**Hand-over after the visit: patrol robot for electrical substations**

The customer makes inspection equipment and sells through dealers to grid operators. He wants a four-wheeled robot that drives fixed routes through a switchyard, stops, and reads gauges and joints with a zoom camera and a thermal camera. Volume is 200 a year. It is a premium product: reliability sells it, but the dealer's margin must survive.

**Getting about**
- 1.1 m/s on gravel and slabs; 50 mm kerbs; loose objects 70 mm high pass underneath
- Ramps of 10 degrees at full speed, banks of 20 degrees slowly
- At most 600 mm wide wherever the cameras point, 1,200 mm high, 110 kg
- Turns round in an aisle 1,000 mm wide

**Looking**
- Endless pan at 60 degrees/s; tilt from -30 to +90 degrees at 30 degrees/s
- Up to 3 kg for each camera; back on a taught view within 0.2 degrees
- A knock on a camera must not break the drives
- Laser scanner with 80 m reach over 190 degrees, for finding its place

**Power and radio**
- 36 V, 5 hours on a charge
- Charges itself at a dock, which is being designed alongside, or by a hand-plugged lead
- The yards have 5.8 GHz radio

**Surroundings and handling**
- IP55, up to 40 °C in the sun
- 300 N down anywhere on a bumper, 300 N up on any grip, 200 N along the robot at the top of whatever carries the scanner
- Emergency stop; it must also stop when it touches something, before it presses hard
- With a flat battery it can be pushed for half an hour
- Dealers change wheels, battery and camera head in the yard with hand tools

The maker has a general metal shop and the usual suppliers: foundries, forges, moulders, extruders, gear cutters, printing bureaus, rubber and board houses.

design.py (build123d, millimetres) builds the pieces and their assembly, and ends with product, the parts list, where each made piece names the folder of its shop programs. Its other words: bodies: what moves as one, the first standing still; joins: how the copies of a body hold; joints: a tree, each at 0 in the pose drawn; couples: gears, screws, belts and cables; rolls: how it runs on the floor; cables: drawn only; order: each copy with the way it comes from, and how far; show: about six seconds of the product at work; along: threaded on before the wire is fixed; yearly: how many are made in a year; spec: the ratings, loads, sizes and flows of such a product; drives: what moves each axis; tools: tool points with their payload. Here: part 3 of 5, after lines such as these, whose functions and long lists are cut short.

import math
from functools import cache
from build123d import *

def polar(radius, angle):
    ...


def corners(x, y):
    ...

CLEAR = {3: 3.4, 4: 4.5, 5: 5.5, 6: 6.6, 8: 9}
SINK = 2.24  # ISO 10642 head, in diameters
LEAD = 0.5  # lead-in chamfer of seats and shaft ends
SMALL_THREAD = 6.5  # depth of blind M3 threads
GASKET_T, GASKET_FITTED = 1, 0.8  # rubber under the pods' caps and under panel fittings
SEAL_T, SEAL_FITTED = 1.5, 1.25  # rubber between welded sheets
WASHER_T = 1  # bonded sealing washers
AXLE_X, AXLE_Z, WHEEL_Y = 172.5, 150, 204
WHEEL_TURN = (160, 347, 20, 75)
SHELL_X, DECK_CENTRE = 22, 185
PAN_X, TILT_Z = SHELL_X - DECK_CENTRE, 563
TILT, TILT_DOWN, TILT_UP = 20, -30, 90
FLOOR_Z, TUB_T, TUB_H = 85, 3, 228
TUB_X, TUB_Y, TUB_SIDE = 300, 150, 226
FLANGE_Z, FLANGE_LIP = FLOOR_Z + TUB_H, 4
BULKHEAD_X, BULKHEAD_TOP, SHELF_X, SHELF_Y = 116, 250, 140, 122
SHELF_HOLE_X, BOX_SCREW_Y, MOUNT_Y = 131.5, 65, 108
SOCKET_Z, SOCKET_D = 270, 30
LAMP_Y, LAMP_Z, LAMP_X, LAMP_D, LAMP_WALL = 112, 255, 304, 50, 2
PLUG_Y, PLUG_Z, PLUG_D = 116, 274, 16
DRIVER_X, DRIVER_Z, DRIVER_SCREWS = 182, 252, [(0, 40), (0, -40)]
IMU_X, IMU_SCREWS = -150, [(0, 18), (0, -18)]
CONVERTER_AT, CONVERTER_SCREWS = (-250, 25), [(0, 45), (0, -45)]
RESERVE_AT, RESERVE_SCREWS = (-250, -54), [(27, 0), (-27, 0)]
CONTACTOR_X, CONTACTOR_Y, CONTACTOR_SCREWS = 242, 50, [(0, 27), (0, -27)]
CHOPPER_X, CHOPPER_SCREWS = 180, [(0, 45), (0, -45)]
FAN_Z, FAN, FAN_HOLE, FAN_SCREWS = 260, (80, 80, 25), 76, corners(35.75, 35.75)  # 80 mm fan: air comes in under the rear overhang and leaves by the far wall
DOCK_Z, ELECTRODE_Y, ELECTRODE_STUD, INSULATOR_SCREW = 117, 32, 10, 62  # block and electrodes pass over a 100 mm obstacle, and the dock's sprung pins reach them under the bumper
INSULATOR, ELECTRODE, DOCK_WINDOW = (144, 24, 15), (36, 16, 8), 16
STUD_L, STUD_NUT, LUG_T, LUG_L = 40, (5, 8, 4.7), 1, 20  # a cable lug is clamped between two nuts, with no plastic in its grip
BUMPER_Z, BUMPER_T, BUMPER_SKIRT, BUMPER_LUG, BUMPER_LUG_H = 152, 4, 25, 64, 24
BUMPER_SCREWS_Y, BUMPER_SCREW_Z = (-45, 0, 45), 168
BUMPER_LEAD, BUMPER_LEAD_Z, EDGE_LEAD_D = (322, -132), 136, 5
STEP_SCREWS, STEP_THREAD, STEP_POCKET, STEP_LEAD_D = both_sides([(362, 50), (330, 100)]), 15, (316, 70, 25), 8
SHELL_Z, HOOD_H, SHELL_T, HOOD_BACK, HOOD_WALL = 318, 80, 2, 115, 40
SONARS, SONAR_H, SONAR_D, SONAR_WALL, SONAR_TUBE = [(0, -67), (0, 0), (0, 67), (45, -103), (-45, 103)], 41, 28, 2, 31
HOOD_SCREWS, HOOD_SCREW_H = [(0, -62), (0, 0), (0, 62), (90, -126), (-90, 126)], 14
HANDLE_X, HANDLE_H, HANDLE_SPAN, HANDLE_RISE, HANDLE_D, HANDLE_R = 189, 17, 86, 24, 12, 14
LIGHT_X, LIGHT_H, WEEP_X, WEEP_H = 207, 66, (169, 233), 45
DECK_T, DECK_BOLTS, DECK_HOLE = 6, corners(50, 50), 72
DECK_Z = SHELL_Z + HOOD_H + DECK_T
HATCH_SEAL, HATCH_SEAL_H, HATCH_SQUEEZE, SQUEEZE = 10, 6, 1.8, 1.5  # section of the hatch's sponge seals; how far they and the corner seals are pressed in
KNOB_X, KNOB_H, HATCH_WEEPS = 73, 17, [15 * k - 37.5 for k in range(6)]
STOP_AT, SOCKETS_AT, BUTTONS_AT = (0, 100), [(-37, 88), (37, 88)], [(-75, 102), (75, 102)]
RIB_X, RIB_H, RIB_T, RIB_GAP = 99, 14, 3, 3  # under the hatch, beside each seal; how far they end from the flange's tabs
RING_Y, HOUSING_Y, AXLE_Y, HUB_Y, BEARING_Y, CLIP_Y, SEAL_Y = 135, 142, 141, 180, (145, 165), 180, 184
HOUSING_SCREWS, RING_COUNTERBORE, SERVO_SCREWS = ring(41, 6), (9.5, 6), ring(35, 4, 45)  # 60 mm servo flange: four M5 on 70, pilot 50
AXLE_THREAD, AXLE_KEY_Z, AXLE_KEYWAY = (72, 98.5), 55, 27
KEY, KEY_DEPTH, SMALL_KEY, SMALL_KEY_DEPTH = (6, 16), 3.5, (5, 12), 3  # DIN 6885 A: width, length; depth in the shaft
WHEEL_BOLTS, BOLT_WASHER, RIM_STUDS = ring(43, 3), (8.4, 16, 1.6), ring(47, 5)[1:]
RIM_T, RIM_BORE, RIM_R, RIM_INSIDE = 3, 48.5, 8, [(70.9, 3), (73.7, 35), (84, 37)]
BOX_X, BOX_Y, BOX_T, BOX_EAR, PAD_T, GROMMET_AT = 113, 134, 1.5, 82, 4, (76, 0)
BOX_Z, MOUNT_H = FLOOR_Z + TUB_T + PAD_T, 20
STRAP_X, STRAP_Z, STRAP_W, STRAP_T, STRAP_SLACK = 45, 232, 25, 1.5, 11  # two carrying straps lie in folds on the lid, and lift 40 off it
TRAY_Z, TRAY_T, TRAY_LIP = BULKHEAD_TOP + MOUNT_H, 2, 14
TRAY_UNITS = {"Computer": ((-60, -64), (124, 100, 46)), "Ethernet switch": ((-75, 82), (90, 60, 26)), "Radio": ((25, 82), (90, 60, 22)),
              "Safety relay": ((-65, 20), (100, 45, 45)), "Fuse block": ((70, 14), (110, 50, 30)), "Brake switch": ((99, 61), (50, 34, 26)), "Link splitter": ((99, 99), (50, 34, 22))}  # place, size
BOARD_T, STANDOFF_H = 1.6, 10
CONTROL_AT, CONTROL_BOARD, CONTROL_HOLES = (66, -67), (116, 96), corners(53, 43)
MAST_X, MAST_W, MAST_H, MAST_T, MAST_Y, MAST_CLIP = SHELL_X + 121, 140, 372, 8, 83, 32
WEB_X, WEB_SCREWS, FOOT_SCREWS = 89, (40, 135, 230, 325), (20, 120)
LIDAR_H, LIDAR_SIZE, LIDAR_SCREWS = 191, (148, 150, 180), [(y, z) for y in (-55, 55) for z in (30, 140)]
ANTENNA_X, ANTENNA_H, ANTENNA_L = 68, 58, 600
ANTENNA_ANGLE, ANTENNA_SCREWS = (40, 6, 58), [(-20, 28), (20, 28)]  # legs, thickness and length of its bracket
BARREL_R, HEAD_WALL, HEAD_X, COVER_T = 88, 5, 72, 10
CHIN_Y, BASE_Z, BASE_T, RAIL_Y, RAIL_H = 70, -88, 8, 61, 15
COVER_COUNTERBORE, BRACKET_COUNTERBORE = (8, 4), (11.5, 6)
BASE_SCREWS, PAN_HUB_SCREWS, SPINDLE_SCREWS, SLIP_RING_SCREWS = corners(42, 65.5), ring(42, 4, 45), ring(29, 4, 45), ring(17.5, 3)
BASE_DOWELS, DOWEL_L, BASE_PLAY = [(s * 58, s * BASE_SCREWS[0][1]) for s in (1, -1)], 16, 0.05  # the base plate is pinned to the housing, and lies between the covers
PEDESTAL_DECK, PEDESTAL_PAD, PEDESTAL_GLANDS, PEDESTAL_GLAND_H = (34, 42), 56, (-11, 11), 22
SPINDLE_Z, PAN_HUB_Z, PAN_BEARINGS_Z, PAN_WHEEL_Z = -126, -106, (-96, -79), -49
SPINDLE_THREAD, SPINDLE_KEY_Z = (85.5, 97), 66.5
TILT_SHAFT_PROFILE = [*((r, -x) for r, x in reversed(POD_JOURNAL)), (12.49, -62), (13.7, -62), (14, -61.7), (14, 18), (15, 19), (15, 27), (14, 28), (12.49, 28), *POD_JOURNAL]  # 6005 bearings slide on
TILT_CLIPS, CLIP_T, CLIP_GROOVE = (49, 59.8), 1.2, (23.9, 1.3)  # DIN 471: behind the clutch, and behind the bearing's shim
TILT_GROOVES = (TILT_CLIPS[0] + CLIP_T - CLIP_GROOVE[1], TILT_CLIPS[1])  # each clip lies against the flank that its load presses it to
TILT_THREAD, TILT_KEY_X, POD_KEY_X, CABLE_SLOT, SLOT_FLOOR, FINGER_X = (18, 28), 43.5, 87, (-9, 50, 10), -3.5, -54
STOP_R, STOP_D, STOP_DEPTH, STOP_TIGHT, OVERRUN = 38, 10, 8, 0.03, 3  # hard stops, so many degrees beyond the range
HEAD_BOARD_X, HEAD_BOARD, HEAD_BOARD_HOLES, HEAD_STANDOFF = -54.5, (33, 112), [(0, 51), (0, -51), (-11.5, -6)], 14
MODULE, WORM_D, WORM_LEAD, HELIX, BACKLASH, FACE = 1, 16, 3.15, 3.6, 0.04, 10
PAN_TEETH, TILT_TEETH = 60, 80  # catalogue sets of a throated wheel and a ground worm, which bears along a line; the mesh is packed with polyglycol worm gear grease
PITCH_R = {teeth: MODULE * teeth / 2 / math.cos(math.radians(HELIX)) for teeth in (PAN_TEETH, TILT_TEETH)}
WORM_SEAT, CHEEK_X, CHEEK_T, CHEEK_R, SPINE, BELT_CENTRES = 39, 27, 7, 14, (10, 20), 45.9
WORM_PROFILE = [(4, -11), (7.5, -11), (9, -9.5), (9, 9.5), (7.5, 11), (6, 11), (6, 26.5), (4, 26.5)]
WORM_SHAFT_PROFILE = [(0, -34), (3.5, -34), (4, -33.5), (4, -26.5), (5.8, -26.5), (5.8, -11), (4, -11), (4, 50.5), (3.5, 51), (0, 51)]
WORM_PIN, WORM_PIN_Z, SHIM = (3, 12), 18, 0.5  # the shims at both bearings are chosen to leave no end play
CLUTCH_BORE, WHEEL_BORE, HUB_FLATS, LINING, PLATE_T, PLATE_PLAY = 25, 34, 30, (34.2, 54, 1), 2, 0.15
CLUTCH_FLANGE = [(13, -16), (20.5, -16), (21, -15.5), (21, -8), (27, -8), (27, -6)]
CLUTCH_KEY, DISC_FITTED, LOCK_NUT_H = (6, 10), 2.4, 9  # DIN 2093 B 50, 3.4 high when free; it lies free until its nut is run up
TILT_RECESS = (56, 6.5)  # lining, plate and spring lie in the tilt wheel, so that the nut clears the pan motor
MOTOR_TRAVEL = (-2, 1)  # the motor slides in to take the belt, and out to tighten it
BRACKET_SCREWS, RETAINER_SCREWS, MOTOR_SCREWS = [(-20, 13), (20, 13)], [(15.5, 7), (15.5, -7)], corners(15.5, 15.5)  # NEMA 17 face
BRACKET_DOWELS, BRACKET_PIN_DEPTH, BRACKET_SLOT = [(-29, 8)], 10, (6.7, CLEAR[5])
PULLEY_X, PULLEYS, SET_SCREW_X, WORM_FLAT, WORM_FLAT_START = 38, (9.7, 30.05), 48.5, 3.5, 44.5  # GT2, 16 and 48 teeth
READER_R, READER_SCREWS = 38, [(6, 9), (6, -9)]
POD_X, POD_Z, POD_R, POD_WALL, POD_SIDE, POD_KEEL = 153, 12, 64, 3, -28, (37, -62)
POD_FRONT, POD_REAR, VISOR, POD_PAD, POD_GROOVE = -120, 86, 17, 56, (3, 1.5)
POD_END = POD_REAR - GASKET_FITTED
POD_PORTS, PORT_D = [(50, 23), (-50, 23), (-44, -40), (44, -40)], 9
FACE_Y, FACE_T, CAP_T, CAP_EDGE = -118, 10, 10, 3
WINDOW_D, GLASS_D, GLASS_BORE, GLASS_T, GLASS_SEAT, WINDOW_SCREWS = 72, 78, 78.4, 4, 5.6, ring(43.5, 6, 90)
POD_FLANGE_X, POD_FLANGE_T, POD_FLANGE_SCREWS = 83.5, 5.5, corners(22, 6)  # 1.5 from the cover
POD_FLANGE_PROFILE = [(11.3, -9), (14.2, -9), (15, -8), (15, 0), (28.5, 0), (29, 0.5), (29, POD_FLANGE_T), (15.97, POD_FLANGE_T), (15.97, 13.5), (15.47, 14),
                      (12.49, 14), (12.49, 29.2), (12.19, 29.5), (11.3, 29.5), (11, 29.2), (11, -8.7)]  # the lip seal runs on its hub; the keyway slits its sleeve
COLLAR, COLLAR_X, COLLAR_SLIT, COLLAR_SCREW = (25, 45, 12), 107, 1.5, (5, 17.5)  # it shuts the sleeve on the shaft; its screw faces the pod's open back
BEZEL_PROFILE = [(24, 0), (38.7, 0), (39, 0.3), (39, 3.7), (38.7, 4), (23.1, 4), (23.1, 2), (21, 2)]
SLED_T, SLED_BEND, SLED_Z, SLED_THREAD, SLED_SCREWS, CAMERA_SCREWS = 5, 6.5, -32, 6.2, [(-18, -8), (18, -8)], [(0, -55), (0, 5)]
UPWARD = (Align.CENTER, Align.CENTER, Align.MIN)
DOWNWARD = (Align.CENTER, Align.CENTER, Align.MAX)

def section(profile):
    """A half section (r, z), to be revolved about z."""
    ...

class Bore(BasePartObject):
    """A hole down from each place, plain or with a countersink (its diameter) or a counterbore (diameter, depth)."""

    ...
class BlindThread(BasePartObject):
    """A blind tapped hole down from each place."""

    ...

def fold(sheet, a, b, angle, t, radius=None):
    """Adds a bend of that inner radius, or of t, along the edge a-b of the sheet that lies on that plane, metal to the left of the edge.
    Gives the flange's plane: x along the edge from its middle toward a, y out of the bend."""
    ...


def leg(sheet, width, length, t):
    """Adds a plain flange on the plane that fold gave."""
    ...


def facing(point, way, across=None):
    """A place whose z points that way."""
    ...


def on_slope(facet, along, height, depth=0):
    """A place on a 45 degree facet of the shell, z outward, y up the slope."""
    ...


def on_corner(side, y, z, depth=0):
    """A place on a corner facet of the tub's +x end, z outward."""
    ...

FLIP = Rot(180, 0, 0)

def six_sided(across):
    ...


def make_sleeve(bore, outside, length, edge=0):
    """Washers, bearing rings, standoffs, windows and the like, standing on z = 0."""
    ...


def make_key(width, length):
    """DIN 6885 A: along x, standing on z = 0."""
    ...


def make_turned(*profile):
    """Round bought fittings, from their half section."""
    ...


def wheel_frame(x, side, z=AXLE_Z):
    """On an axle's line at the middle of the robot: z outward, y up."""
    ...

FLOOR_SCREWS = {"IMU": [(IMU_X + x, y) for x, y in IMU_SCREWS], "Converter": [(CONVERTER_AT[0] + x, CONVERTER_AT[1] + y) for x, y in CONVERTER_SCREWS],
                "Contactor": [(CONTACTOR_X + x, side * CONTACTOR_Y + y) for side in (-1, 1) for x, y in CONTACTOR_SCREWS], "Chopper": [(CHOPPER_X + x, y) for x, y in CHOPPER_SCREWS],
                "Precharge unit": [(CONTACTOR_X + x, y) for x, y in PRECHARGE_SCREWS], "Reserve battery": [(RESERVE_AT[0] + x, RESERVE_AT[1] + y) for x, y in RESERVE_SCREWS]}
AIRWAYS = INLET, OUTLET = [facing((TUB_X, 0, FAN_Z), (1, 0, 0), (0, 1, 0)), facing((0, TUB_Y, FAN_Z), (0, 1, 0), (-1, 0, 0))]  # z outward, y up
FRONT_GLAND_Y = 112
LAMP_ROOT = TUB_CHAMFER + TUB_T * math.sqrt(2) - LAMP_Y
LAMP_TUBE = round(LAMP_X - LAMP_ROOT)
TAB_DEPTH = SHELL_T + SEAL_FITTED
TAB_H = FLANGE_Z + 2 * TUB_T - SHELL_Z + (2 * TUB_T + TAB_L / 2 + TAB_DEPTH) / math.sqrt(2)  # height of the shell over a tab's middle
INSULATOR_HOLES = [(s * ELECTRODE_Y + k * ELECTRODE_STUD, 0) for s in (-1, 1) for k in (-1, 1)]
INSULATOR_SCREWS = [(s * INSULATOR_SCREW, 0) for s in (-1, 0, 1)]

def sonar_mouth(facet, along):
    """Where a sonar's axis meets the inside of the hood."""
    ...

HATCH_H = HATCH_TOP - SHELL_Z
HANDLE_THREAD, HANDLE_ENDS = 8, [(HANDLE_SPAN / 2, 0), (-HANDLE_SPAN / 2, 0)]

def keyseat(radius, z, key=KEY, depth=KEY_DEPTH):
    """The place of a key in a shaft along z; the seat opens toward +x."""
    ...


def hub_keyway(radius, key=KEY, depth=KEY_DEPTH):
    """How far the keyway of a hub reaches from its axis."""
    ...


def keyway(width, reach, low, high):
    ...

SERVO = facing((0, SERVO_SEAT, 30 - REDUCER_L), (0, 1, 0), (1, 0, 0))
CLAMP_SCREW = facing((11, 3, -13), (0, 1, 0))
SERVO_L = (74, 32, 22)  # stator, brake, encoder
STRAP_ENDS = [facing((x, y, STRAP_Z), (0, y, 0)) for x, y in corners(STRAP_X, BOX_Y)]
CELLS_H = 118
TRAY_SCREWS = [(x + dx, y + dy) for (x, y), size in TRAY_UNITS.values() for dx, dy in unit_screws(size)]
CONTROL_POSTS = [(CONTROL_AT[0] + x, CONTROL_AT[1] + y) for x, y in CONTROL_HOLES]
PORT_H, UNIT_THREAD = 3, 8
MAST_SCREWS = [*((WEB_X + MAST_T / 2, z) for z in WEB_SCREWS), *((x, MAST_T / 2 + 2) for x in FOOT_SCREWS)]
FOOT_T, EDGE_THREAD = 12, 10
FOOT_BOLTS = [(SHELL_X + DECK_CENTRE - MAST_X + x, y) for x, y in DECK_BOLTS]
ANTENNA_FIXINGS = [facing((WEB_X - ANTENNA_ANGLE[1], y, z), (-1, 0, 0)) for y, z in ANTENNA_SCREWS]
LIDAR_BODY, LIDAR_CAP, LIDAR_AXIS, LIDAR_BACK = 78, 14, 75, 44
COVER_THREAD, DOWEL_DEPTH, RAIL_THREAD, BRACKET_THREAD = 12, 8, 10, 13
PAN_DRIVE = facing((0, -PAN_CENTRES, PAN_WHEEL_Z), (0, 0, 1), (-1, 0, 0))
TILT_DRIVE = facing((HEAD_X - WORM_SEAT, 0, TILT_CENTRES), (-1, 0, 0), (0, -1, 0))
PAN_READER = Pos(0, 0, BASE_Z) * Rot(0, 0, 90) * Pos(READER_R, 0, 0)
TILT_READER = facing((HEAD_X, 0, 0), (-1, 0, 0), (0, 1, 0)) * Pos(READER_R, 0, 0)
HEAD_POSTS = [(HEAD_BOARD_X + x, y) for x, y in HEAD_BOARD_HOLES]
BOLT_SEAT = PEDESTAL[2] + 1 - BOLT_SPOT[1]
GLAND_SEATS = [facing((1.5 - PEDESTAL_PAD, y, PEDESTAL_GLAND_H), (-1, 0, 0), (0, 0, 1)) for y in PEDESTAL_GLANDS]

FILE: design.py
def tooth_ring(teeth, z):
    """The outline of a worm wheel at height z: involute teeth of 20 degrees, shifted outward to follow the worm; the first one on +x at z = 0."""
    pitch, crest = PITCH_R[teeth], WORM_D / 2 + MODULE
    shift = crest - math.sqrt(crest**2 - z**2)
    base, turn = pitch * math.cos(math.radians(20)), math.degrees(z * math.tan(math.radians(HELIX)) / pitch)
    involute = lambda r: math.tan(a := math.acos(base / r)) - a
    thick = math.pi * pitch / teeth - BACKLASH + 2 * shift * math.tan(math.radians(20))
    half = lambda r: math.degrees(thick / (2 * pitch) + involute(pitch) - involute(r))
    radii = [pitch + shift + k * MODULE for k in (-1.25, 0, 1)]
    flank = lambda middle, s: [Vector(*polar(r, middle + s * half(r)), z) for r in radii[::-s]]
    flanks = [flank(turn + 360 * k / teeth, s) for k in range(teeth) for s in (-1, 1)]
    return Wire([edge for a, b in zip(flanks, flanks[1:] + flanks[:1]) for edge in (Edge.make_three_point_arc(*a), Edge.make_line(a[-1], b[0]))])


def web_top(teeth):
    """The face of a wheel on which the pressure plate's lining lies."""
    return FACE / 2 - TILT_RECESS[1] * (teeth == TILT_TEETH)


def spring_seat(teeth):
    return web_top(teeth) + LINING[2] + PLATE_T


@cache
def make_worm_wheel(teeth):
    """It has no key: the clutch carries its torque."""
    with BuildPart() as wheel:
        add(Solid.make_loft([tooth_ring(teeth, k * FACE / 4) for k in range(-2, 3)]))
        Cylinder(PITCH_R[teeth] + 1.5 * MODULE, 2 * FACE, mode=Mode.INTERSECT)
        if teeth == TILT_TEETH:
            with Locations((0, 0, FACE / 2)):
                Bore(*TILT_RECESS)
        with Locations((0, 0, web_top(teeth)), Pos(0, 0, -FACE / 2) * FLIP):
            Bore(WHEEL_BORE, FACE, sink=WHEEL_BORE + 2 * 0.3)
    return wheel.part


def clutch_profile(teeth):
    """The sleeve carries wheel, linings and pressure plate, and ends 0.4 short of the spring."""
    r, bore, top = WHEEL_BORE / 2 - 0.015, CLUTCH_BORE / 2, spring_seat(teeth) - 0.4
    return [*CLUTCH_FLANGE, (r, CLUTCH_FLANGE[-1][1]), (r, top - 0.3), (r - 0.3, top), (bore + LEAD, top), (bore, top - LEAD), (bore, CLUTCH_FLANGE[0][1] + LEAD)]


def flats_start(teeth):
    return web_top(teeth) + LINING[2] / 2


@cache
def make_clutch_hub(teeth):
    """In its wheel's coordinates. It carries the encoder ring, so that a slip loses no position."""
    with BuildPart() as hub:
        revolve(section(clutch_profile(teeth)), Axis.Z)
        keyway(CLUTCH_KEY[0], hub_keyway(CLUTCH_BORE / 2), CLUTCH_FLANGE[0][1], spring_seat(teeth))
        with Locations((0, 0, flats_start(teeth))), PolarLocations(HUB_FLATS / 2, 2, 90):
            Box(4, WHEEL_BORE, 4, align=(Align.MIN, Align.CENTER, Align.MIN), mode=Mode.SUBTRACT)
    return hub.part


@cache
def make_pressure_plate():
    with BuildPart() as plate:
        Cylinder(LINING[1] / 2, PLATE_T, align=UPWARD)
        with BuildSketch():
            Circle((WHEEL_BORE + PLATE_PLAY) / 2)
            Rectangle(LINING[1], HUB_FLATS + PLATE_PLAY, mode=Mode.INTERSECT)
        extrude(amount=PLATE_T, mode=Mode.SUBTRACT)
    return plate.part


def make_disc_spring():
    """DIN 2093 B 50, as fitted, its rim on z = 0."""
    return make_turned((12.7, DISC_FITTED - 2), (23.5, 0), (25, 0), (25, 2), (16, DISC_FITTED), (12.7, DISC_FITTED))


WORM_ROOT, WORM_TIP_WIDTH = WORM_D / 2 - 1.25 * MODULE, 0.68
WORM_PIN_HOLE = facing((WORM_PIN[1] / 2, 0, WORM_PIN_Z), (1, 0, 0))


@cache
def make_worm():
    """Single start, right-handed, along z; at z = 0 a gap faces +x."""
    top = WORM_D / 2 + MODULE + 0.2
    half = WORM_TIP_WIDTH / 2 + (top - WORM_ROOT) * math.tan(math.radians(20))
    gap = section([(WORM_ROOT, -WORM_TIP_WIDTH / 2), (top, -half), (top, half), (WORM_ROOT, WORM_TIP_WIDTH / 2)])
    turn = Solid.sweep(gap, Wire([Edge.make_helix(WORM_LEAD, WORM_LEAD, WORM_D / 2)]), is_frenet=True)
    with BuildPart() as worm:
        revolve(section(WORM_PROFILE), Axis.Z)
        for k in range(-4, 4):
            with Locations((0, 0, k * WORM_LEAD)):
                add(turn, mode=Mode.SUBTRACT)
        with Locations(WORM_PIN_HOLE):
            Bore(*WORM_PIN)
    return worm.part


@cache
def make_worm_shaft():
    with BuildPart() as shaft:
        revolve(section(WORM_SHAFT_PROFILE), Axis.Z)
        with Locations(WORM_PIN_HOLE):
            Bore(*WORM_PIN)
        with Locations((WORM_FLAT, 0, WORM_FLAT_START)):
            Box(2, 10, 12, align=(Align.MIN, Align.CENTER, Align.MIN), mode=Mode.SUBTRACT)
    return shaft.part


CHEEK_END, MOTOR_PLATE, MOTOR_PLATE_T, BRACKET_FOOT = CHEEK_X + CHEEK_T, 21, 3, (2, -16)
MOTOR_X = CHEEK_END - MOTOR_PLATE_T
WORM_BORE, MOTOR_PILOT, MOTOR_HOLE = 22, 22.5, 3.6
MOTOR_SLOTS = [(facing((CHEEK_END, y, BELT_CENTRES + sum(MOTOR_TRAVEL) / 2 + z), (1, 0, 0), (0, 0, 1)), d + MOTOR_TRAVEL[1] - MOTOR_TRAVEL[0], d)
               for (y, z), d in (((0, 0), MOTOR_PILOT), *((p, MOTOR_HOLE) for p in MOTOR_SCREWS))]  # place, length, width


def bracket_outline(motor):
    """The bracket seen along the worm, with or without the plate for the motor."""
    top, back = BELT_CENTRES + MOTOR_PLATE, SPINE[1]
    upper = [(back, top), (-back, top), (-back, 27), (-CHEEK_R, 19)] if motor else [(back, CHEEK_R), (-CHEEK_R, CHEEK_R)]
    with BuildSketch() as outline:
        Polygon((back, -WORM_SEAT), *upper, (-CHEEK_R, -8), (-9, -CHEEK_R), (BRACKET_FOOT[0], -CHEEK_R), (BRACKET_FOOT[0], -WORM_SEAT), align=None)
        fillet(outline.vertices().filter_by(lambda v: (v.X, v.Y) in ((BRACKET_FOOT[0], -CHEEK_R), (-CHEEK_R, 19))), 10.5)
    return outline.sketch


def bracket_rooms():
    """The pockets between the cheeks, seen from the wheel, and the y of their floors."""
    return [(Pos(0, (low + 30) / 2) * RectangleRounded(2 * CHEEK_X, 30 - low, 8.5), floor) for low, floor in ((-WORM_SEAT - 12, BRACKET_FOOT[0]), (BRACKET_FOOT[1], SPINE[0]))]


@cache
def make_worm_bracket():
    """Two cheeks for the worm's 608 bearings on a spine; the +x cheek runs on to carry the motor."""
    rooms = bracket_rooms()
    with BuildPart() as bracket:
        extrude(Plane.YZ * bracket_outline(False), CHEEK_END, both=True)
        extrude(Plane.YZ.offset(MOTOR_X) * bracket_outline(True), MOTOR_PLATE_T)
        for room, floor in rooms:
            extrude(Plane.XZ.offset(-floor) * room, 40, mode=Mode.SUBTRACT)
        for s in (1, -1):
            with Locations(facing((s * CHEEK_END, 0, 0), (s, 0, 0))):
                Bore(WORM_BORE, CHEEK_END, sink=WORM_BORE + 2 * 0.3)
            with Locations(*[facing((s * CHEEK_END, *p), (s, 0, 0)) for p in RETAINER_SCREWS]):
                BlindThread(3, SMALL_THREAD)
        for at, length, width in MOTOR_SLOTS:
            with BuildSketch(Plane(at)):
                SlotOverall(length, width)
            extrude(amount=-MOTOR_PLATE_T, mode=Mode.SUBTRACT)
        with Locations(*[Pos(*p, -WORM_SEAT) * FLIP for p in BRACKET_SCREWS]):
            BlindThread(5, BRACKET_THREAD)
        with Locations(*[Pos(*p, -WORM_SEAT) * FLIP for p in BRACKET_DOWELS]):
            Bore(4, BRACKET_PIN_DEPTH, point=True)
    return bracket.part


RETAINER_T = 2


@cache
def make_retainer():
    """Holds a worm bearing's outer ring."""
    with BuildPart() as plate:
        with BuildSketch():
            Circle(CHEEK_R - 1)
            Polygon((0, 1 - CHEEK_R), (SPINE[1], 1 - CHEEK_R), (SPINE[1], CHEEK_R - 1), (0, CHEEK_R - 1), align=None)
            Circle(9, mode=Mode.SUBTRACT)
            with Locations(*RETAINER_SCREWS):
                Circle(CLEAR[3] / 2, mode=Mode.SUBTRACT)
        extrude(amount=RETAINER_T)
    return plate.part


HEAD_MOTOR_L = 50


@cache
def make_head_motor():
    """NEMA 17 face on z = 0, body toward -z."""
    with BuildPart() as motor:
        Box(42, 42, HEAD_MOTOR_L, align=DOWNWARD)
        chamfer(motor.edges().filter_by(Axis.Z), 4)
        Cylinder(11, 2, align=UPWARD)
        revolve(section([(0, 2), (2.55, 2), (2.55, -6), (11.3, -6), (11.3, -38), (2.55, -38), (2.55, -45), (0, -45)]), Axis.Z, mode=Mode.SUBTRACT)
        with Locations(*MOTOR_SCREWS):
            Bore(3, 6)
    return motor.part


@cache
def make_head_rotor():
    with BuildPart() as rotor:
        revolve(section([(0, -44.5), (2.5, -44.5), (2.5, -37.8), (11, -37.8), (11, -6.2), (2.5, -6.2), (2.5, 19.5), (2.2, 20), (0, 20)]), Axis.Z)
        with Locations((2, 0, 16)):
            Box(2, 6, 16, align=(Align.MIN, Align.CENTER, Align.CENTER), mode=Mode.SUBTRACT)
    return rotor.part


@cache
def make_pulley(d, bore, hub):
    """GT2 for a 6 mm belt, with its flanges and a hub for the set screw."""
    r, length = d / 2, SET_SCREW_X - PULLEY_X
    with BuildPart() as pulley:
        revolve(section([(bore / 2, 0), (r + 2, 0), (r + 2, 0.8), (r, 0.8), (r, 7.2), (r + 2, 7.2), (r + 2, 8), (hub / 2, 8), (hub / 2, length + 2.5), (bore / 2, length + 2.5)]), Axis.Z)
        with Locations(facing((hub / 2, 0, length), (1, 0, 0))):
            Bore(3, hub / 2)
    return pulley.part


@cache
def make_belt():
    """158-2GT-6 round the worm's pulley at the origin and the motor's on +y; the teeth are left out"""
    small, large = (d / 2 for d in PULLEYS)
    lean = math.degrees(math.asin((large - small) / BELT_CENTRES))
    with BuildPart() as belt:
        with BuildSketch():
            for more, mode in ((1, Mode.ADD), (0, Mode.SUBTRACT)):
                (ax, ay), (bx, by) = polar(large + more, lean), polar(small + more, lean)
                with BuildLine():
                    Line((ax, ay), (bx, BELT_CENTRES + by))
                    ThreePointArc((bx, BELT_CENTRES + by), (0, BELT_CENTRES + small + more), (-bx, BELT_CENTRES + by))
                    Line((-bx, BELT_CENTRES + by), (-ax, ay))
                    ThreePointArc((-ax, ay), (0, -large - more), (ax, ay))
                make_face(mode=mode)
        extrude(amount=6)
    return belt.part


@cache
def make_sensor(high, nose):
    """A reader or limit sensor on its screw foot; its nose reaches toward -x."""
    with BuildPart() as sensor:
        with Locations((6, 0, 0)):
            Box(12, 25, 3, align=UPWARD)
            Box(12, 11, high, align=UPWARD)
        if nose:
            with Locations((0, 0, high - 7)):
                Box(nose, 11, 7, align=(Align.MAX, Align.CENTER, Align.MIN))
        with Locations((0, 0, 3)), Locations(*READER_SCREWS):
            Bore(CLEAR[3], 3)
    return sensor.part


@cache
def make_lock_nut(d, face, outside):
    """KMK: a radial screw presses a threaded insert against the shaft's thread, and locks it at any angle."""
    with BuildPart() as nut:
        revolve(section([(d / 2, 0), (face / 2, 0), (outside / 2, 1.8), (outside / 2, LOCK_NUT_H), (d / 2, LOCK_NUT_H)]), Axis.Z)
        with PolarLocations(outside / 2, 4, 45):
            Box(4, 5, LOCK_NUT_H, align=UPWARD, mode=Mode.SUBTRACT)
        extrude(Plane((outside / 2, 0, LOCK_NUT_H / 2 + 1), (0, 1, 0), (1, 0, 0)) * six_sided(2.5), -2.5, mode=Mode.SUBTRACT)
    return nut.part


@cache
def make_slip_ring():
    """The stator, with the terminals for the pedestal's two cables under its flange."""
    with BuildPart() as stator:
        revolve(section([(0, -20), (12.5, -20), (12.5, -3), (22, -3), (22, 0), (11, 0), (11, 30), (4.05, 30), (4.05, 25.05), (6.05, 25.05), (6.05, 3), (0, 3)]), Axis.Z)
        with Locations(*SLIP_RING_SCREWS):
            Bore(CLEAR[3], 3)
    return stator.part


@cache
def make_tilt_shaft():
    """Along z; the keyseats and the cable slot open toward +x, the stop finger's hole toward +y."""
    with BuildPart() as shaft:
        revolve(section(TILT_SHAFT_PROFILE), Axis.Z)
        with Locations(*[(0, 0, x) for x in TILT_GROOVES]):
            add(make_sleeve(CLIP_GROOVE[0], 30, CLIP_GROOVE[1]), mode=Mode.SUBTRACT)
        with Locations(keyseat(CLUTCH_BORE / 2, TILT_KEY_X)):
            add(make_key(*CLUTCH_KEY), mode=Mode.SUBTRACT)
        with Locations(*[keyseat(11, s * POD_KEY_X, SMALL_KEY, SMALL_KEY_DEPTH) for s in (1, -1)]):
            add(make_key(*SMALL_KEY), mode=Mode.SUBTRACT)
        with BuildSketch(Plane((SLOT_FLOOR, 0, CABLE_SLOT[0]), (0, 0, 1), (1, 0, 0))):
            SlotOverall(*CABLE_SLOT[1:])
        extrude(amount=15 - SLOT_FLOOR, mode=Mode.SUBTRACT)
        with Locations(facing((0, 15, FINGER_X), (0, 1, 0))):
            Bore(STOP_D - STOP_TIGHT, 15)
    return shaft.part


# ======== Pods


def pod_outline(inset=0):
    """Round above the window's middle, a keel with two bevels below."""
    r, (kx, kz) = POD_R - inset, POD_KEEL
    bevel = Vector(POD_R - kx, POD_SIDE - kz).normalized()
    knee = POD_SIDE + inset * (1 - bevel.Y) / bevel.X
    keel = kx - inset * (1 - bevel.X) / bevel.Y
    with BuildSketch() as outline:
        with BuildLine():
            FilletPolyline((-r, 0), (-r, knee), (-keel, kz + inset), (keel, kz + inset), (r, knee), (r, 0), radius=9 - inset)
            ThreePointArc((r, 0), (0, r), (-r, 0))
        make_face()
    return outline.sketch


def pod_room():
    """The void of the extrusion: screw bosses at the corners, a pad for the flange on each side."""
    with BuildSketch() as room:
        add(pod_outline(POD_WALL))
        with Locations(*POD_PORTS):
            Circle(PORT_D / 2, mode=Mode.SUBTRACT)
        for s in (1, -1):
            (ax, az), (bx, bz) = POD_PORTS[0], POD_PORTS[3]
            Polygon((s * POD_R, az + 24), (s * (ax - 3), az + 3), (s * POD_PAD, az - 10), (s * POD_PAD, bz + 4), (s * bx, bz), (s * bx, bz - 14), (s * POD_R, bz - 14), align=None, mode=Mode.SUBTRACT)
    return room.sketch


def pod_section():
    with BuildSketch() as profile:
        add(pod_outline())
        with Locations((POD_R, POD_GROOVE[0] + 6), (-POD_R, POD_GROOVE[0] + 6)):
            Rectangle(2 * POD_GROOVE[1] + 1, POD_GROOVE[0], mode=Mode.SUBTRACT)
        add(pod_room(), mode=Mode.SUBTRACT)
    return profile.sketch


POD_SEAT, PORT_THREAD = FACE_Y + FACE_T, 12
PORT_MOUTHS = [facing((x, y, z), (0, way, 0)) for x, z in POD_PORTS for y, way in ((POD_SEAT, -1), (POD_END, 1))]


def pod_flange_seat(side):
    return facing((-side * POD_R, 0, -POD_Z), (-side, 0, 0), (0, 1, 0))


@cache
def make_pod_tube(side):
    """Extruded, the front sawn on the slant as a visor. side: where the pod hangs; its flange is on the other side."""
    with BuildPart() as tube:
        extrude(Plane.XZ.offset(-POD_END) * pod_section(), POD_END - POD_FRONT + 45)
        split(bisect_by=Plane(origin=(0, POD_FRONT, POD_KEEL[1]), z_dir=(0, *polar(1, VISOR))))
        extrude(Plane.XZ.offset(-POD_SEAT) * pod_outline(POD_WALL), 60, mode=Mode.SUBTRACT)
        with Locations(*PORT_MOUTHS):
            BlindThread(4, PORT_THREAD)
        with Locations(pod_flange_seat(side)):
            Bore(32, 12, sink=32 + 2 * LEAD)
            with Locations(*POD_FLANGE_SCREWS):
                Bore(4, POD_R - POD_PAD)
    return tube.part


@cache
def make_pod_flange():
    with BuildPart() as flange:
        revolve(section(POD_FLANGE_PROFILE), Axis.Z)
        keyway(SMALL_KEY[0], hub_keyway(11, SMALL_KEY, SMALL_KEY_DEPTH), POD_FLANGE_PROFILE[0][1], POD_FLANGE_PROFILE[12][1])
        with Locations(*[Pos(*p) * FLIP for p in POD_FLANGE_SCREWS]):
            Bore(CLEAR[4], POD_FLANGE_T, sink=SINK * 4)
    return flange.part


COLLAR_SEAT = facing((*COLLAR_SCREW, 0), (1, 0, 0))


@cache
def make_pod_collar():
    """About its middle, its slit toward +y, the head of its screw toward +x."""
    bore, outside, width = COLLAR
    with BuildPart() as collar:
        Cylinder(outside / 2, width)
        Cylinder(bore / 2, width, mode=Mode.SUBTRACT)
        Box(COLLAR_SLIT, outside, width, align=(Align.CENTER, Align.MIN, Align.CENTER), mode=Mode.SUBTRACT)
        with Locations(COLLAR_SEAT * Pos(0, 0, 15)):
            Bore(CLEAR[5], 15 + COLLAR_SCREW[0], counterbore=(9, 15))
            Bore(5, outside)
    return collar.part


@cache
def make_pod_face():
    """Its back on z = 0."""
    with BuildPart() as face:
        extrude(pod_outline(POD_WALL + 0.2), FACE_T)
        with Locations(FLIP):
            Bore(WINDOW_D, FACE_T, counterbore=(GLASS_BORE, GLASS_SEAT))
        with Locations((0, 0, FACE_T)):
            Bore(WINDOW_D, 2, sink=WINDOW_D + 2)
            with Locations(*POD_PORTS):
                Bore(CLEAR[4], FACE_T, sink=SINK * 4)
        with Locations(*[Pos(*p) * FLIP for p in WINDOW_SCREWS]):
            BlindThread(3, SMALL_THREAD)
    return face.part


WINDOW_RING_T = 2


@cache
def make_window_ring():
    with BuildPart() as part:
        with BuildSketch():
            Circle(48)
            Circle(WINDOW_D / 2, mode=Mode.SUBTRACT)
            with Locations(*WINDOW_SCREWS):
                Circle(CLEAR[3] / 2, mode=Mode.SUBTRACT)
        extrude(amount=WINDOW_RING_T)
    return part.part


@cache
def make_thermal_bezel():
    """Takes the glass's place in the thermal pod and holds the smaller germanium window. Its front on z = 0."""
    with BuildPart() as bezel:
        revolve(section(BEZEL_PROFILE), Axis.Z)
    return bezel.part


@cache
def make_pod_cap():
    """Its seating face on z = 0."""
    with BuildPart() as cap:
        extrude(pod_outline(), CAP_T)
        fillet(cap.edges().group_by(Axis.Z)[-1], CAP_EDGE)
        with Locations((0, 0, CAP_T)), Locations(*POD_PORTS):
            Bore(CLEAR[4], CAP_T, sink=SINK * 4)
        with Locations(*[Pos(*p) * FLIP for p in SLED_SCREWS]):
            BlindThread(4, SLED_THREAD)
    return cap.part


@cache
def make_pod_gasket():
    with BuildPart() as gasket:
        with BuildSketch():
            add(pod_outline())
            add(pod_room(), mode=Mode.SUBTRACT)
            with Locations(*POD_PORTS):
                Circle(CLEAR[4] / 2, mode=Mode.SUBTRACT)
        extrude(amount=GASKET_T)
    return gasket.part


SLED_PLANE = Plane.XY.offset(SLED_Z - SLED_T)

@cache
def make_sled():
    root, half = POD_REAR - SLED_T - SLED_BEND, 27
    with BuildPart() as sled:
        with BuildSketch(SLED_PLANE):
            Polygon((half, root), (-half, root), (-half, -70), (8 - half, -78), (half - 8, -78), (half, -70), align=None)
            with Locations(*CAMERA_SCREWS):
                SlotCenterToCenter(2, CLEAR[4], mode=Mode.SUBTRACT)
        extrude(amount=SLED_T)
        leg(fold(SLED_PLANE, (half, root), (-half, root), 90, SLED_T, SLED_BEND), 2 * half, 30, SLED_T)
        with Locations(*[facing((x, POD_REAR, z), (0, 1, 0)) for x, z in SLED_SCREWS]):
            Bore(CLEAR[4], SLED_T)
    return sled.part


CAMERA_BACK = 30


@cache
def make_camera(wide, lens, nose):
    """On its sled in the pod's coordinates."""
    with BuildPart() as camera:
        with Locations((0, CAMERA_BACK, SLED_Z)):
            Box(wide, CAMERA_BACK + 70, -2 * SLED_Z, align=(Align.CENTER, Align.MAX, Align.MIN))
        with Locations(facing((0, -70, 0), (0, -1, 0))):
            Cylinder(lens / 2, nose, align=UPWARD)
            with Locations((0, 0, nose)):
                Bore(lens - 16, 4, sink=lens - 9)
        with Locations(*[Pos(*p, SLED_Z) * FLIP for p in CAMERA_SCREWS]):
            Bore(4, UNIT_THREAD)
    return camera.part


# ======== Where each copy stands


def each(frames, *offsets):
    """Every offset (a place, or a point) in every frame."""
    frames = frames if isinstance(frames, list) else [frames]
    return [frame * (at if isinstance(at, Location) else Pos(*at)) for frame in frames for at in offsets]


def up(z):
    return Pos(0, 0, z)


def at_height(points, z):
    return [Pos(*p, z) for p in points]


def from_below(points, z=0):
    return [Pos(*p, z) * FLIP for p in points]


ENDS = FRONT, REAR = [Rot(0, 0, 180), Rot(0, 0, 0)]
SHELL = Pos(SHELL_X, 0, SHELL_Z)
HOODS = [SHELL * end for end in ENDS]
ON_SEAL, UNDER_SEAL = up(GASKET_FITTED), up(-GASKET_FITTED)  # a panel fitting stands on a flat seal
HATCH = SHELL * up(HATCH_H) * ON_SEAL
CORNERS = [(-1, -1), (1, -1), (-1, 1), (1, 1)]  # end, side
WHEEL_NAMES = ["front left", "rear left", "front right", "rear right"]
DRIVES = [wheel_frame(end * AXLE_X, side) for end, side in CORNERS]
WHEELS = [drive * Rot(0, 0, turn) for drive, turn in zip(DRIVES, WHEEL_TURN)]
SERVOS = each(DRIVES, up(RING_Y) * SERVO)
DRIVERS = [wheel_frame(end * DRIVER_X, side, DRIVER_Z) * up(TUB_Y - TUB_T) for end, side in CORNERS]
FLOOR, TRAY = up(FLOOR_Z + TUB_T), up(TRAY_Z + TRAY_T)
DOCK = facing((TUB_X + SEAL_FITTED, 0, DOCK_Z), (1, 0, 0), (0, 1, 0))
STUD_SEATS = each(DOCK, *from_below(INSULATOR_HOLES))
LUGS = each(STUD_SEATS[1:3], up(WASHER_T + 2 * STUD_NUT[2]))
LAMPS = each(FRONT, *[facing((LAMP_ROOT, side * LAMP_Y, LAMP_Z), (1, 0, 0), (0, 0, side)) for side in (1, -1)])
SONAR_AXES = [Location(sonar_mouth(*s).position) * Rot(0, 0, s[0]) * facing((0, 0, 0), (-1, 0, 0), (0, -1, 0)) for s in SONARS]
HANDLES = each(HOODS, on_slope(90, -HANDLE_X, HANDLE_H), on_slope(-90, HANDLE_X, HANDLE_H))
LIGHTS = each(HOODS, on_slope(90, -LIGHT_X, LIGHT_H) * ON_SEAL, on_slope(-90, LIGHT_X, LIGHT_H) * ON_SEAL)
HOOD_FIXINGS = each(HOODS, *[on_slope(facet, along, HOOD_SCREW_H) for facet, along in HOOD_SCREWS])
KNOBS = each(HOODS, on_slope(90, KNOB_X, KNOB_H), on_slope(90, -KNOB_X, KNOB_H))
SOCKET = facing((0, -TUB_Y, SOCKET_Z), (0, -1, 0), (1, 0, 0)) * ON_SEAL
HATCH_SOCKETS = MAST_SOCKET, HEAD_SOCKET = each(HATCH, *SOCKETS_AT)
FAN_SEAT = INLET * up(-TUB_T) * FLIP
PLUG, FRONT_GLAND = on_corner(-1, PLUG_Y, PLUG_Z) * ON_SEAL, FRONT * on_corner(-1, FRONT_GLAND_Y, BUMPER_LEAD_Z) * ON_SEAL
IN_TUB, IN_SHELL = UNDER_SEAL * up(-TUB_T) * FLIP, UNDER_SEAL * up(-SHELL_T) * FLIP
MAST = Pos(MAST_X, 0, DECK_Z)
LIDAR, ANTENNA = MAST * Pos(WEB_X + MAST_T, 0, LIDAR_H), MAST * Pos(ANTENNA_X, 0, ANTENNA_H)
BASE, HEAD = Pos(PAN_X, 0, DECK_Z), Pos(PAN_X, 0, TILT_Z)
PEDESTAL_GLAND = each(each(BASE, *GLAND_SEATS), ON_SEAL)
PAN = HEAD * Rot(0, 0, -90)
TILTED = HEAD * Rot(-TILT, 0, 0)
SHAFT = TILTED * facing((0, 0, 0), (1, 0, 0), (0, 1, 0))
WORM_WHEELS = PAN_WHEEL, TILT_WHEEL = [PAN * up(PAN_WHEEL_Z), TILTED * facing((HEAD_X - WORM_SEAT, 0, 0), (-1, 0, 0), (0, 1, 0))]
SPRING_SEATS = [wheel * up(spring_seat(teeth)) for wheel, teeth in zip(WORM_WHEELS, (PAN_TEETH, TILT_TEETH))]
WEBS = [wheel * up(web_top(teeth)) for wheel, teeth in zip(WORM_WHEELS, (PAN_TEETH, TILT_TEETH))]
SIDES = [HEAD * facing((0, 0, 0), (side, 0, 0), (0, side, 0)) for side in (-1, 1)]  # z outward, y up
PODS = [TILTED * Pos(side * POD_X, 0, POD_Z) for side in (-1, 1)]
POD_FLANGES = [TILTED * facing((side * POD_FLANGE_X, 0, 0), (side, 0, 0), (0, 1, 0)) for side in (-1, 1)]
COLLARS = each(SHAFT, up(-COLLAR_X), up(COLLAR_X))
FACES, CAPS = each(PODS, facing((0, POD_SEAT, 0), (0, -1, 0), (1, 0, 0))), each(PODS, facing((0, POD_REAR, 0), (0, 1, 0), (-1, 0, 0)))
WORM_DRIVES = each(HEAD, PAN_DRIVE, TILT_DRIVE)
ALONG = facing((0, 0, 0), (1, 0, 0), (0, 1, 0))  # z along a worm, y toward its motor
MESH = math.remainder(90 + TILT, 360 / TILT_TEETH) / (360 / TILT_TEETH)  # the tilt wheel's nearest tooth, in pitches past the worm's middle
WORMS = [drive * ALONG * Rot(0, 0, 180 + 360 * phase) for drive, phase in zip(WORM_DRIVES, (0, MESH))]
HEAD_MOTORS = each(WORM_DRIVES, ALONG * Pos(0, BELT_CENTRES, MOTOR_X))
CHEEKS = each(WORM_DRIVES, *[facing((s * CHEEK_END, 0, 0), (s, 0, 0), (0, 1, 0)) for s in (1, -1)])
READERS = each(HEAD, PAN_READER, TILT_READER)
BRACKET_SEATS = [at for drive, t in zip(WORM_DRIVES, (BASE_T, COVER_T - BRACKET_COUNTERBORE[1])) for at in each(drive, *from_below(BRACKET_SCREWS, -WORM_SEAT - t))]
DRIVER_SEATS, FLOOR_SEATS = each(DRIVERS, *at_height(DRIVER_SCREWS, TUB_T)), from_below(sum(FLOOR_SCREWS.values(), []), FLOOR_Z)
BMS_Z = BOX_Z + BOX_T + CELLS_H


def on_covers(points, x):
    return [HEAD * facing((side * x, y, z), (side, 0, 0)) for side in (-1, 1) for y, z in points]


AT = {
    "Tub": [up(FLOOR_Z)], "Front panel": [FRONT * up(FLOOR_Z)], "Rear panel": [up(FLOOR_Z)], "Bulkhead": each(ENDS, up(FLOOR_Z)), "Tub flange": [Pos(SHELL_X, 0, FLANGE_Z)],
    "Lamp tube": LAMPS, "Lamp": each(LAMPS, up(LAMP_TUBE)),
    "Shelf nut": each(ENDS, *from_below([(SHELF_HOLE_X, s * y) for y in (BOX_SCREW_Y, MOUNT_Y) for s in (1, -1)], BULKHEAD_TOP - TUB_T)),
    "Bumper nut": each(ENDS, *[facing((TUB_X - TUB_T, y, BUMPER_SCREW_Z), (-1, 0, 0)) for y in BUMPER_SCREWS_Y]),
    "Hood nut": each(HOOD_FIXINGS, up(-TAB_DEPTH)), "Knob nut": each(KNOBS, up(-TAB_DEPTH)),
    "End gasket": each(HOODS, on_slope(0, 0, TAB_H, TAB_DEPTH)), "Side gasket": each(HOODS, on_slope(90, 0, TAB_H, TAB_DEPTH)),
    "Bumper carrier": each(ENDS, up(BUMPER_Z)), "Bumper step": each(ENDS, up(BUMPER_Z)), "Safety edge": each(ENDS, up(BUMPER_Z - 3)),
    "Bumper screw": each(ENDS, *[facing((TUB_X + BUMPER_T, y, BUMPER_SCREW_Z), (1, 0, 0)) for y in BUMPER_SCREWS_Y]),
    "Cable bush": [Pos(*BUMPER_LEAD, BUMPER_Z - BUMPER_T)], "Step screw": each(ENDS, *from_below(STEP_SCREWS, BUMPER_Z - BUMPER_T)),
    "Insulator": [DOCK], "Dock gasket": [DOCK * up(-SEAL_FITTED)], "Electrode": each(DOCK, *[(s * ELECTRODE_Y, 0, INSULATOR[2]) for s in (-1, 1)]),
    "Electrode stud": each(DOCK, *at_height(INSULATOR_HOLES, INSULATOR[2] + ELECTRODE[2] - 1)), "Cable lug": LUGS,
    "Stud nut": [*each(STUD_SEATS, up(WASHER_T)), *each(LUGS, up(-STUD_NUT[2])), *each(LUGS, up(LUG_T))],
    "Insulator screw": each(DOCK, *at_height(INSULATOR_SCREWS, INSULATOR[2])), "Dock nut": each(DOCK, *from_below(INSULATOR_SCREWS, -SEAL_FITTED - TUB_T)),
    "Charging socket": [SOCKET], "Socket nut": each(SOCKET, IN_TUB), "Bumper plug": [PLUG],
    "Filter grille": AIRWAYS, "Filter mat": AIRWAYS, "Fan": [FAN_SEAT], "Fan screw": each(FAN_SEAT, *at_height(FAN_SCREWS, FAN[2])), "Grille screw": each(OUTLET, *from_below(FAN_SCREWS, -TUB_T)),
    "Small gland": [FRONT_GLAND, *PEDESTAL_GLAND], "Gland nut M12": each(FRONT_GLAND, IN_TUB),
    "Panel nut M16": [PLUG * IN_TUB, *each(each(HATCH, *BUTTONS_AT), IN_SHELL)],
    "Panel seal 12": each([FRONT_GLAND, *LIGHTS, *PEDESTAL_GLAND], UNDER_SEAL), "Panel seal 16": each([PLUG, *each(HATCH, *BUTTONS_AT)], UNDER_SEAL),
    "Panel seal 20": each(HATCH_SOCKETS, UNDER_SEAL), "Panel seal 22": each(each(HATCH, STOP_AT), UNDER_SEAL), "Panel seal 30": [SOCKET * UNDER_SEAL],
    # wheel ends
    "Drive ring": each(DRIVES, up(RING_Y)), "Ring screw": each(DRIVES, *at_height(SERVO_SCREWS, RING_Y + 6)),
    "Reducer case": each(DRIVES, up(RING_Y)), "Reducer output": each(WHEELS, up(RING_Y)), "Reducer input": SERVOS, "Clamp screw": each(SERVOS, CLAMP_SCREW),
    "Servo stator": SERVOS, "Servo rotor": SERVOS, "Servo brake": each(SERVOS, up(SERVO_L[0])), "Servo encoder": each(SERVOS, up(sum(SERVO_L[:2]))),
    "Servo screw": each(SERVOS, *at_height(SERVO_SCREWS, 8)),
    "Axle housing": each(DRIVES, up(HOUSING_Y)), "Housing screw": each(DRIVES, *at_height(HOUSING_SCREWS, HOUSING_Y + 16)),
    "Axle bearing outer": each(DRIVES, *map(up, BEARING_Y)), "Axle bearing inner": each(DRIVES, *map(up, BEARING_Y)),
    "Bearing spacer": each(DRIVES, up(BEARING_Y[1] - 5)),
    "Axle circlip": each(DRIVES, up(CLIP_Y)), "Axle seal": each(DRIVES, up(SEAL_Y)), "Axle": each(WHEELS, up(AXLE_Y)),
    "Key": each(WHEELS, keyseat(10, AXLE_Y + AXLE_KEY_Z)),
    "Hub": each(WHEELS, up(HUB_Y)), "Axle washer": each(WHEELS, up(HUB_Y + 35)), "Axle nut": each(WHEELS, up(HUB_Y + 38)),
    "Rim half": each(WHEELS, up(WHEEL_Y)), "Inner rim half": each(WHEELS, up(WHEEL_Y) * FLIP),
    "Rim stud": each(WHEELS, *from_below(RIM_STUDS, WHEEL_Y + RIM_T)), "Rim nut": each(WHEELS, *from_below(RIM_STUDS, WHEEL_Y - RIM_T)),
    "Tyre": each(WHEELS, up(WHEEL_Y)), "Inner tube": each(WHEELS, up(WHEEL_Y)),
    "Wheel washer": each(WHEELS, *at_height(WHEEL_BOLTS, WHEEL_Y + RIM_T)), "Wheel bolt": each(WHEELS, *at_height(WHEEL_BOLTS, WHEEL_Y + RIM_T + BOLT_WASHER[2])),
    # supply and control
    "Servo driver": DRIVERS, "Driver screw": each(DRIVER_SEATS, up(WASHER_T)), "Sealing washer M4": DRIVER_SEATS + FLOOR_SEATS,
    "IMU": [FLOOR * Pos(IMU_X, 0)], "Converter": [FLOOR * Pos(*CONVERTER_AT)], "Contactor": each(FLOOR, (CONTACTOR_X, -CONTACTOR_Y), (CONTACTOR_X, CONTACTOR_Y)),
    "Chopper": [FLOOR * Pos(CHOPPER_X, 0)], "Precharge unit": [FLOOR * Pos(CONTACTOR_X, 0)], "Reserve battery": [FLOOR * Pos(*RESERVE_AT)], "Floor screw": each(FLOOR_SEATS, up(WASHER_T)),
    "Battery pad": [FLOOR], "Battery box": [up(BOX_Z)], "Cell module": [up(BOX_Z + BOX_T)], "BMS": [up(BMS_Z)], "Battery lid": [up(BULKHEAD_TOP + BOX_T)],
    "Grommet": [Pos(*GROMMET_AT, BULKHEAD_TOP + BOX_T)], "Box screw": at_height(corners(SHELF_HOLE_X, BOX_SCREW_Y), BULKHEAD_TOP + 2 * BOX_T),
    "Strap": [Pos(s * STRAP_X, 0, STRAP_Z) for s in (-1, 1)], "Strap nut": each(STRAP_ENDS, up(-BOX_T) * FLIP), "Strap washer": each(STRAP_ENDS, up(STRAP_T)),
    "Strap screw": each(STRAP_ENDS, up(STRAP_T + WASHER_T)),
    "Rubber mount": at_height(corners(SHELF_HOLE_X, MOUNT_Y), BULKHEAD_TOP), "Tray": [up(TRAY_Z)], "Tray screw": each(TRAY, *corners(SHELF_HOLE_X, MOUNT_Y)),
    **{name: [TRAY * Pos(*place)] for name, (place, _) in TRAY_UNITS.items()}, "Unit screw": from_below(TRAY_SCREWS, TRAY_Z),
    "Standoff": at_height(CONTROL_POSTS, TRAY_Z), "Control board": [TRAY * Pos(*CONTROL_AT, STANDOFF_H)],
    "Board screw": [*each(TRAY, *at_height(CONTROL_POSTS, STANDOFF_H + BOARD_T)), *each(HEAD, *at_height(HEAD_POSTS, BASE_Z + HEAD_STANDOFF + BOARD_T))],
    # shell
    "Hood": HOODS, "Sonar tube": each(HOODS, *SONAR_AXES), "Sonar": each(each(HOODS, *SONAR_AXES), up(SONAR_TUBE)), "Hood screw": HOOD_FIXINGS,
    "Deck nut": each(each(HOODS, (DECK_CENTRE, 0)), *from_below(DECK_BOLTS, HOOD_H - SHELL_T)), "Deck plate": each(HOODS, up(HOOD_H)),
    "Deck bolt": [*each(BASE, *at_height(DECK_BOLTS, BOLT_SEAT)), *each(MAST, *at_height(FOOT_BOLTS, FOOT_T))],
    "Handle": HANDLES, "Backing plate": each(HANDLES, up(-SHELL_T) * FLIP), "Handle screw": each(HANDLES, *from_below(HANDLE_ENDS, -SHELL_T - TUB_T)),
    "Status light": LIGHTS, "Light nut": each(LIGHTS, IN_SHELL),
    "Vent patch": each(HOODS, *[on_slope(facet, way * x, WEEP_H, SHELL_T) * FLIP for facet, way in ((90, -1), (-90, 1)) for x in WEEP_X]),
    "Seal ledge": HOODS, "Hatch seal": each(HOODS, facing((HOOD_BACK - HATCH_SEAL, 0, 0), (1, 0, 0), (0, 1, 0))),
    "Left corner seal": HOODS, "Right corner seal": HOODS, "Hatch": [SHELL], "Star knob": KNOBS, "Stop button": each(HATCH, STOP_AT), "Stop button nut": each(each(HATCH, STOP_AT), IN_SHELL),
    "Push button": each(HATCH, *BUTTONS_AT), "Hatch rib": each(HOODS, facing((RIB_X, 0, 0), (1, 0, 0), (0, 1, 0))), "Gland nut M20": each(HATCH_SOCKETS, IN_SHELL),
    "Mast socket": [MAST_SOCKET], "Mast plug": [MAST_SOCKET], "Head socket": [HEAD_SOCKET], "Head plug": [HEAD_SOCKET],
    # mast
    "Mast foot": [MAST], "Left mast plate": [MAST * facing((0, -MAST_Y, 0), (0, -1, 0), (1, 0, 0))], "Right mast plate": [MAST * facing((0, MAST_Y + MAST_T, 0), (0, -1, 0), (1, 0, 0))],
    "Mast web": [MAST * facing((WEB_X, 0, 0), (1, 0, 0), (0, 1, 0))], "Mast screw": each(MAST, *[facing((x, s * (MAST_Y + MAST_T), z), (0, s, 0)) for s in (-1, 1) for x, z in MAST_SCREWS]),
    "Lidar housing": [LIDAR], "Lidar hood": [LIDAR * Pos(LIDAR_AXIS, 0)], "Lidar screw": each(LIDAR, *[facing((-MAST_T, y, z), (-1, 0, 0)) for y, z in LIDAR_SCREWS]),
    "Antenna bracket": [MAST], "Antenna": [ANTENNA], "Antenna nut": [ANTENNA * up(-ANTENNA_ANGLE[1]) * FLIP], "Antenna plug": [ANTENNA], "Antenna screw": each(MAST, *ANTENNA_FIXINGS),
    # pan
    "Pedestal": [BASE], "Spindle": [PAN * up(SPINDLE_Z)], "Spindle screw": each(BASE, *from_below(SPINDLE_SCREWS, PEDESTAL_DECK[0])),
    "Slip ring": [PAN * up(SPINDLE_Z)], "Slip ring rotor": [PAN * up(SPINDLE_Z + 3)], "Slip ring screw": each(PAN, *from_below(SLIP_RING_SCREWS, SPINDLE_Z - 3)),
    "Pan hub": [HEAD * up(PAN_HUB_Z)], "Pan bearing outer": each(HEAD, *map(up, PAN_BEARINGS_Z)), "Pan bearing inner": each(HEAD, *map(up, PAN_BEARINGS_Z)),
    "Pan spacer": [HEAD * up(PAN_BEARINGS_Z[1] - 3)], "Pan circlip": [HEAD * up(PAN_BEARINGS_Z[0] - 2)], "Pan seal": [HEAD * up(PAN_HUB_Z + 7) * FLIP],
    "Pan wheel": [PAN_WHEEL], "Pan nut": [SPRING_SEATS[0] * up(DISC_FITTED)], "Base dowel": each(HEAD, *at_height(BASE_DOWELS, BASE_Z - BASE_T)),
    "Base plate": [HEAD * up(BASE_Z)], "Pan hub screw": each(HEAD, *at_height(PAN_HUB_SCREWS, BASE_Z)), "Base screw": each(HEAD, *from_below(BASE_SCREWS, BASE_Z - BASE_T)),
    "Head standoff": each(HEAD, *at_height(HEAD_POSTS, BASE_Z)), "Head board": [HEAD * Pos(HEAD_BOARD_X, 0, BASE_Z + HEAD_STANDOFF)],
    # worm drives
    "Worm bracket": WORM_DRIVES, "Worm": WORMS, "Worm shaft": WORMS, "Worm pin": each(WORMS, WORM_PIN_HOLE * FLIP),
    "Worm bearing outer": each(CHEEKS, FLIP), "Worm bearing inner": each(CHEEKS, FLIP), "Shim": each(CHEEKS, FLIP * up(CHEEK_T)),
    "Clutch hub": [PAN_WHEEL], "Tilt clutch hub": [TILT_WHEEL], "Encoder ring": each(WORM_WHEELS, up(-13)), "Disc spring": SPRING_SEATS,
    "Clutch lining": [at for wheel, web in zip(WORM_WHEELS, WEBS) for at in (wheel * up(-FACE / 2 - LINING[2]), web)], "Pressure plate": each(WEBS, up(LINING[2])),
    "Clutch key": [PAN * keyseat(CLUTCH_BORE / 2, SPINDLE_Z + SPINDLE_KEY_Z), SHAFT * keyseat(CLUTCH_BORE / 2, TILT_KEY_X)],
    "Retainer": CHEEKS, "Retainer screw": each(CHEEKS, *at_height(RETAINER_SCREWS, RETAINER_T)),
    "Head motor": HEAD_MOTORS, "Head rotor": HEAD_MOTORS, "Motor screw": each(HEAD_MOTORS, *at_height(MOTOR_SCREWS, MOTOR_PLATE_T)),
    "Motor pulley": each(HEAD_MOTORS, up(PULLEY_X - MOTOR_X)), "Worm pulley": each(WORMS, up(PULLEY_X)), "Belt": each(WORM_DRIVES, ALONG * up(PULLEY_X + 1)),
    "Pulley screw": [at for motor, worm in zip(HEAD_MOTORS, WORMS) for at in (motor * facing((7, 0, SET_SCREW_X - MOTOR_X), (1, 0, 0)), worm * facing((WORM_FLAT + 5, 0, SET_SCREW_X), (1, 0, 0)))],
    "Bracket dowel": [at for drive, t in zip(WORM_DRIVES, (BASE_T, COVER_T)) for at in each(drive, *at_height(BRACKET_DOWELS, -WORM_SEAT - t))],
    "Bracket screw": each(BRACKET_SEATS, up(WASHER_T)), "Sealing washer M5": BRACKET_SEATS + STUD_SEATS,
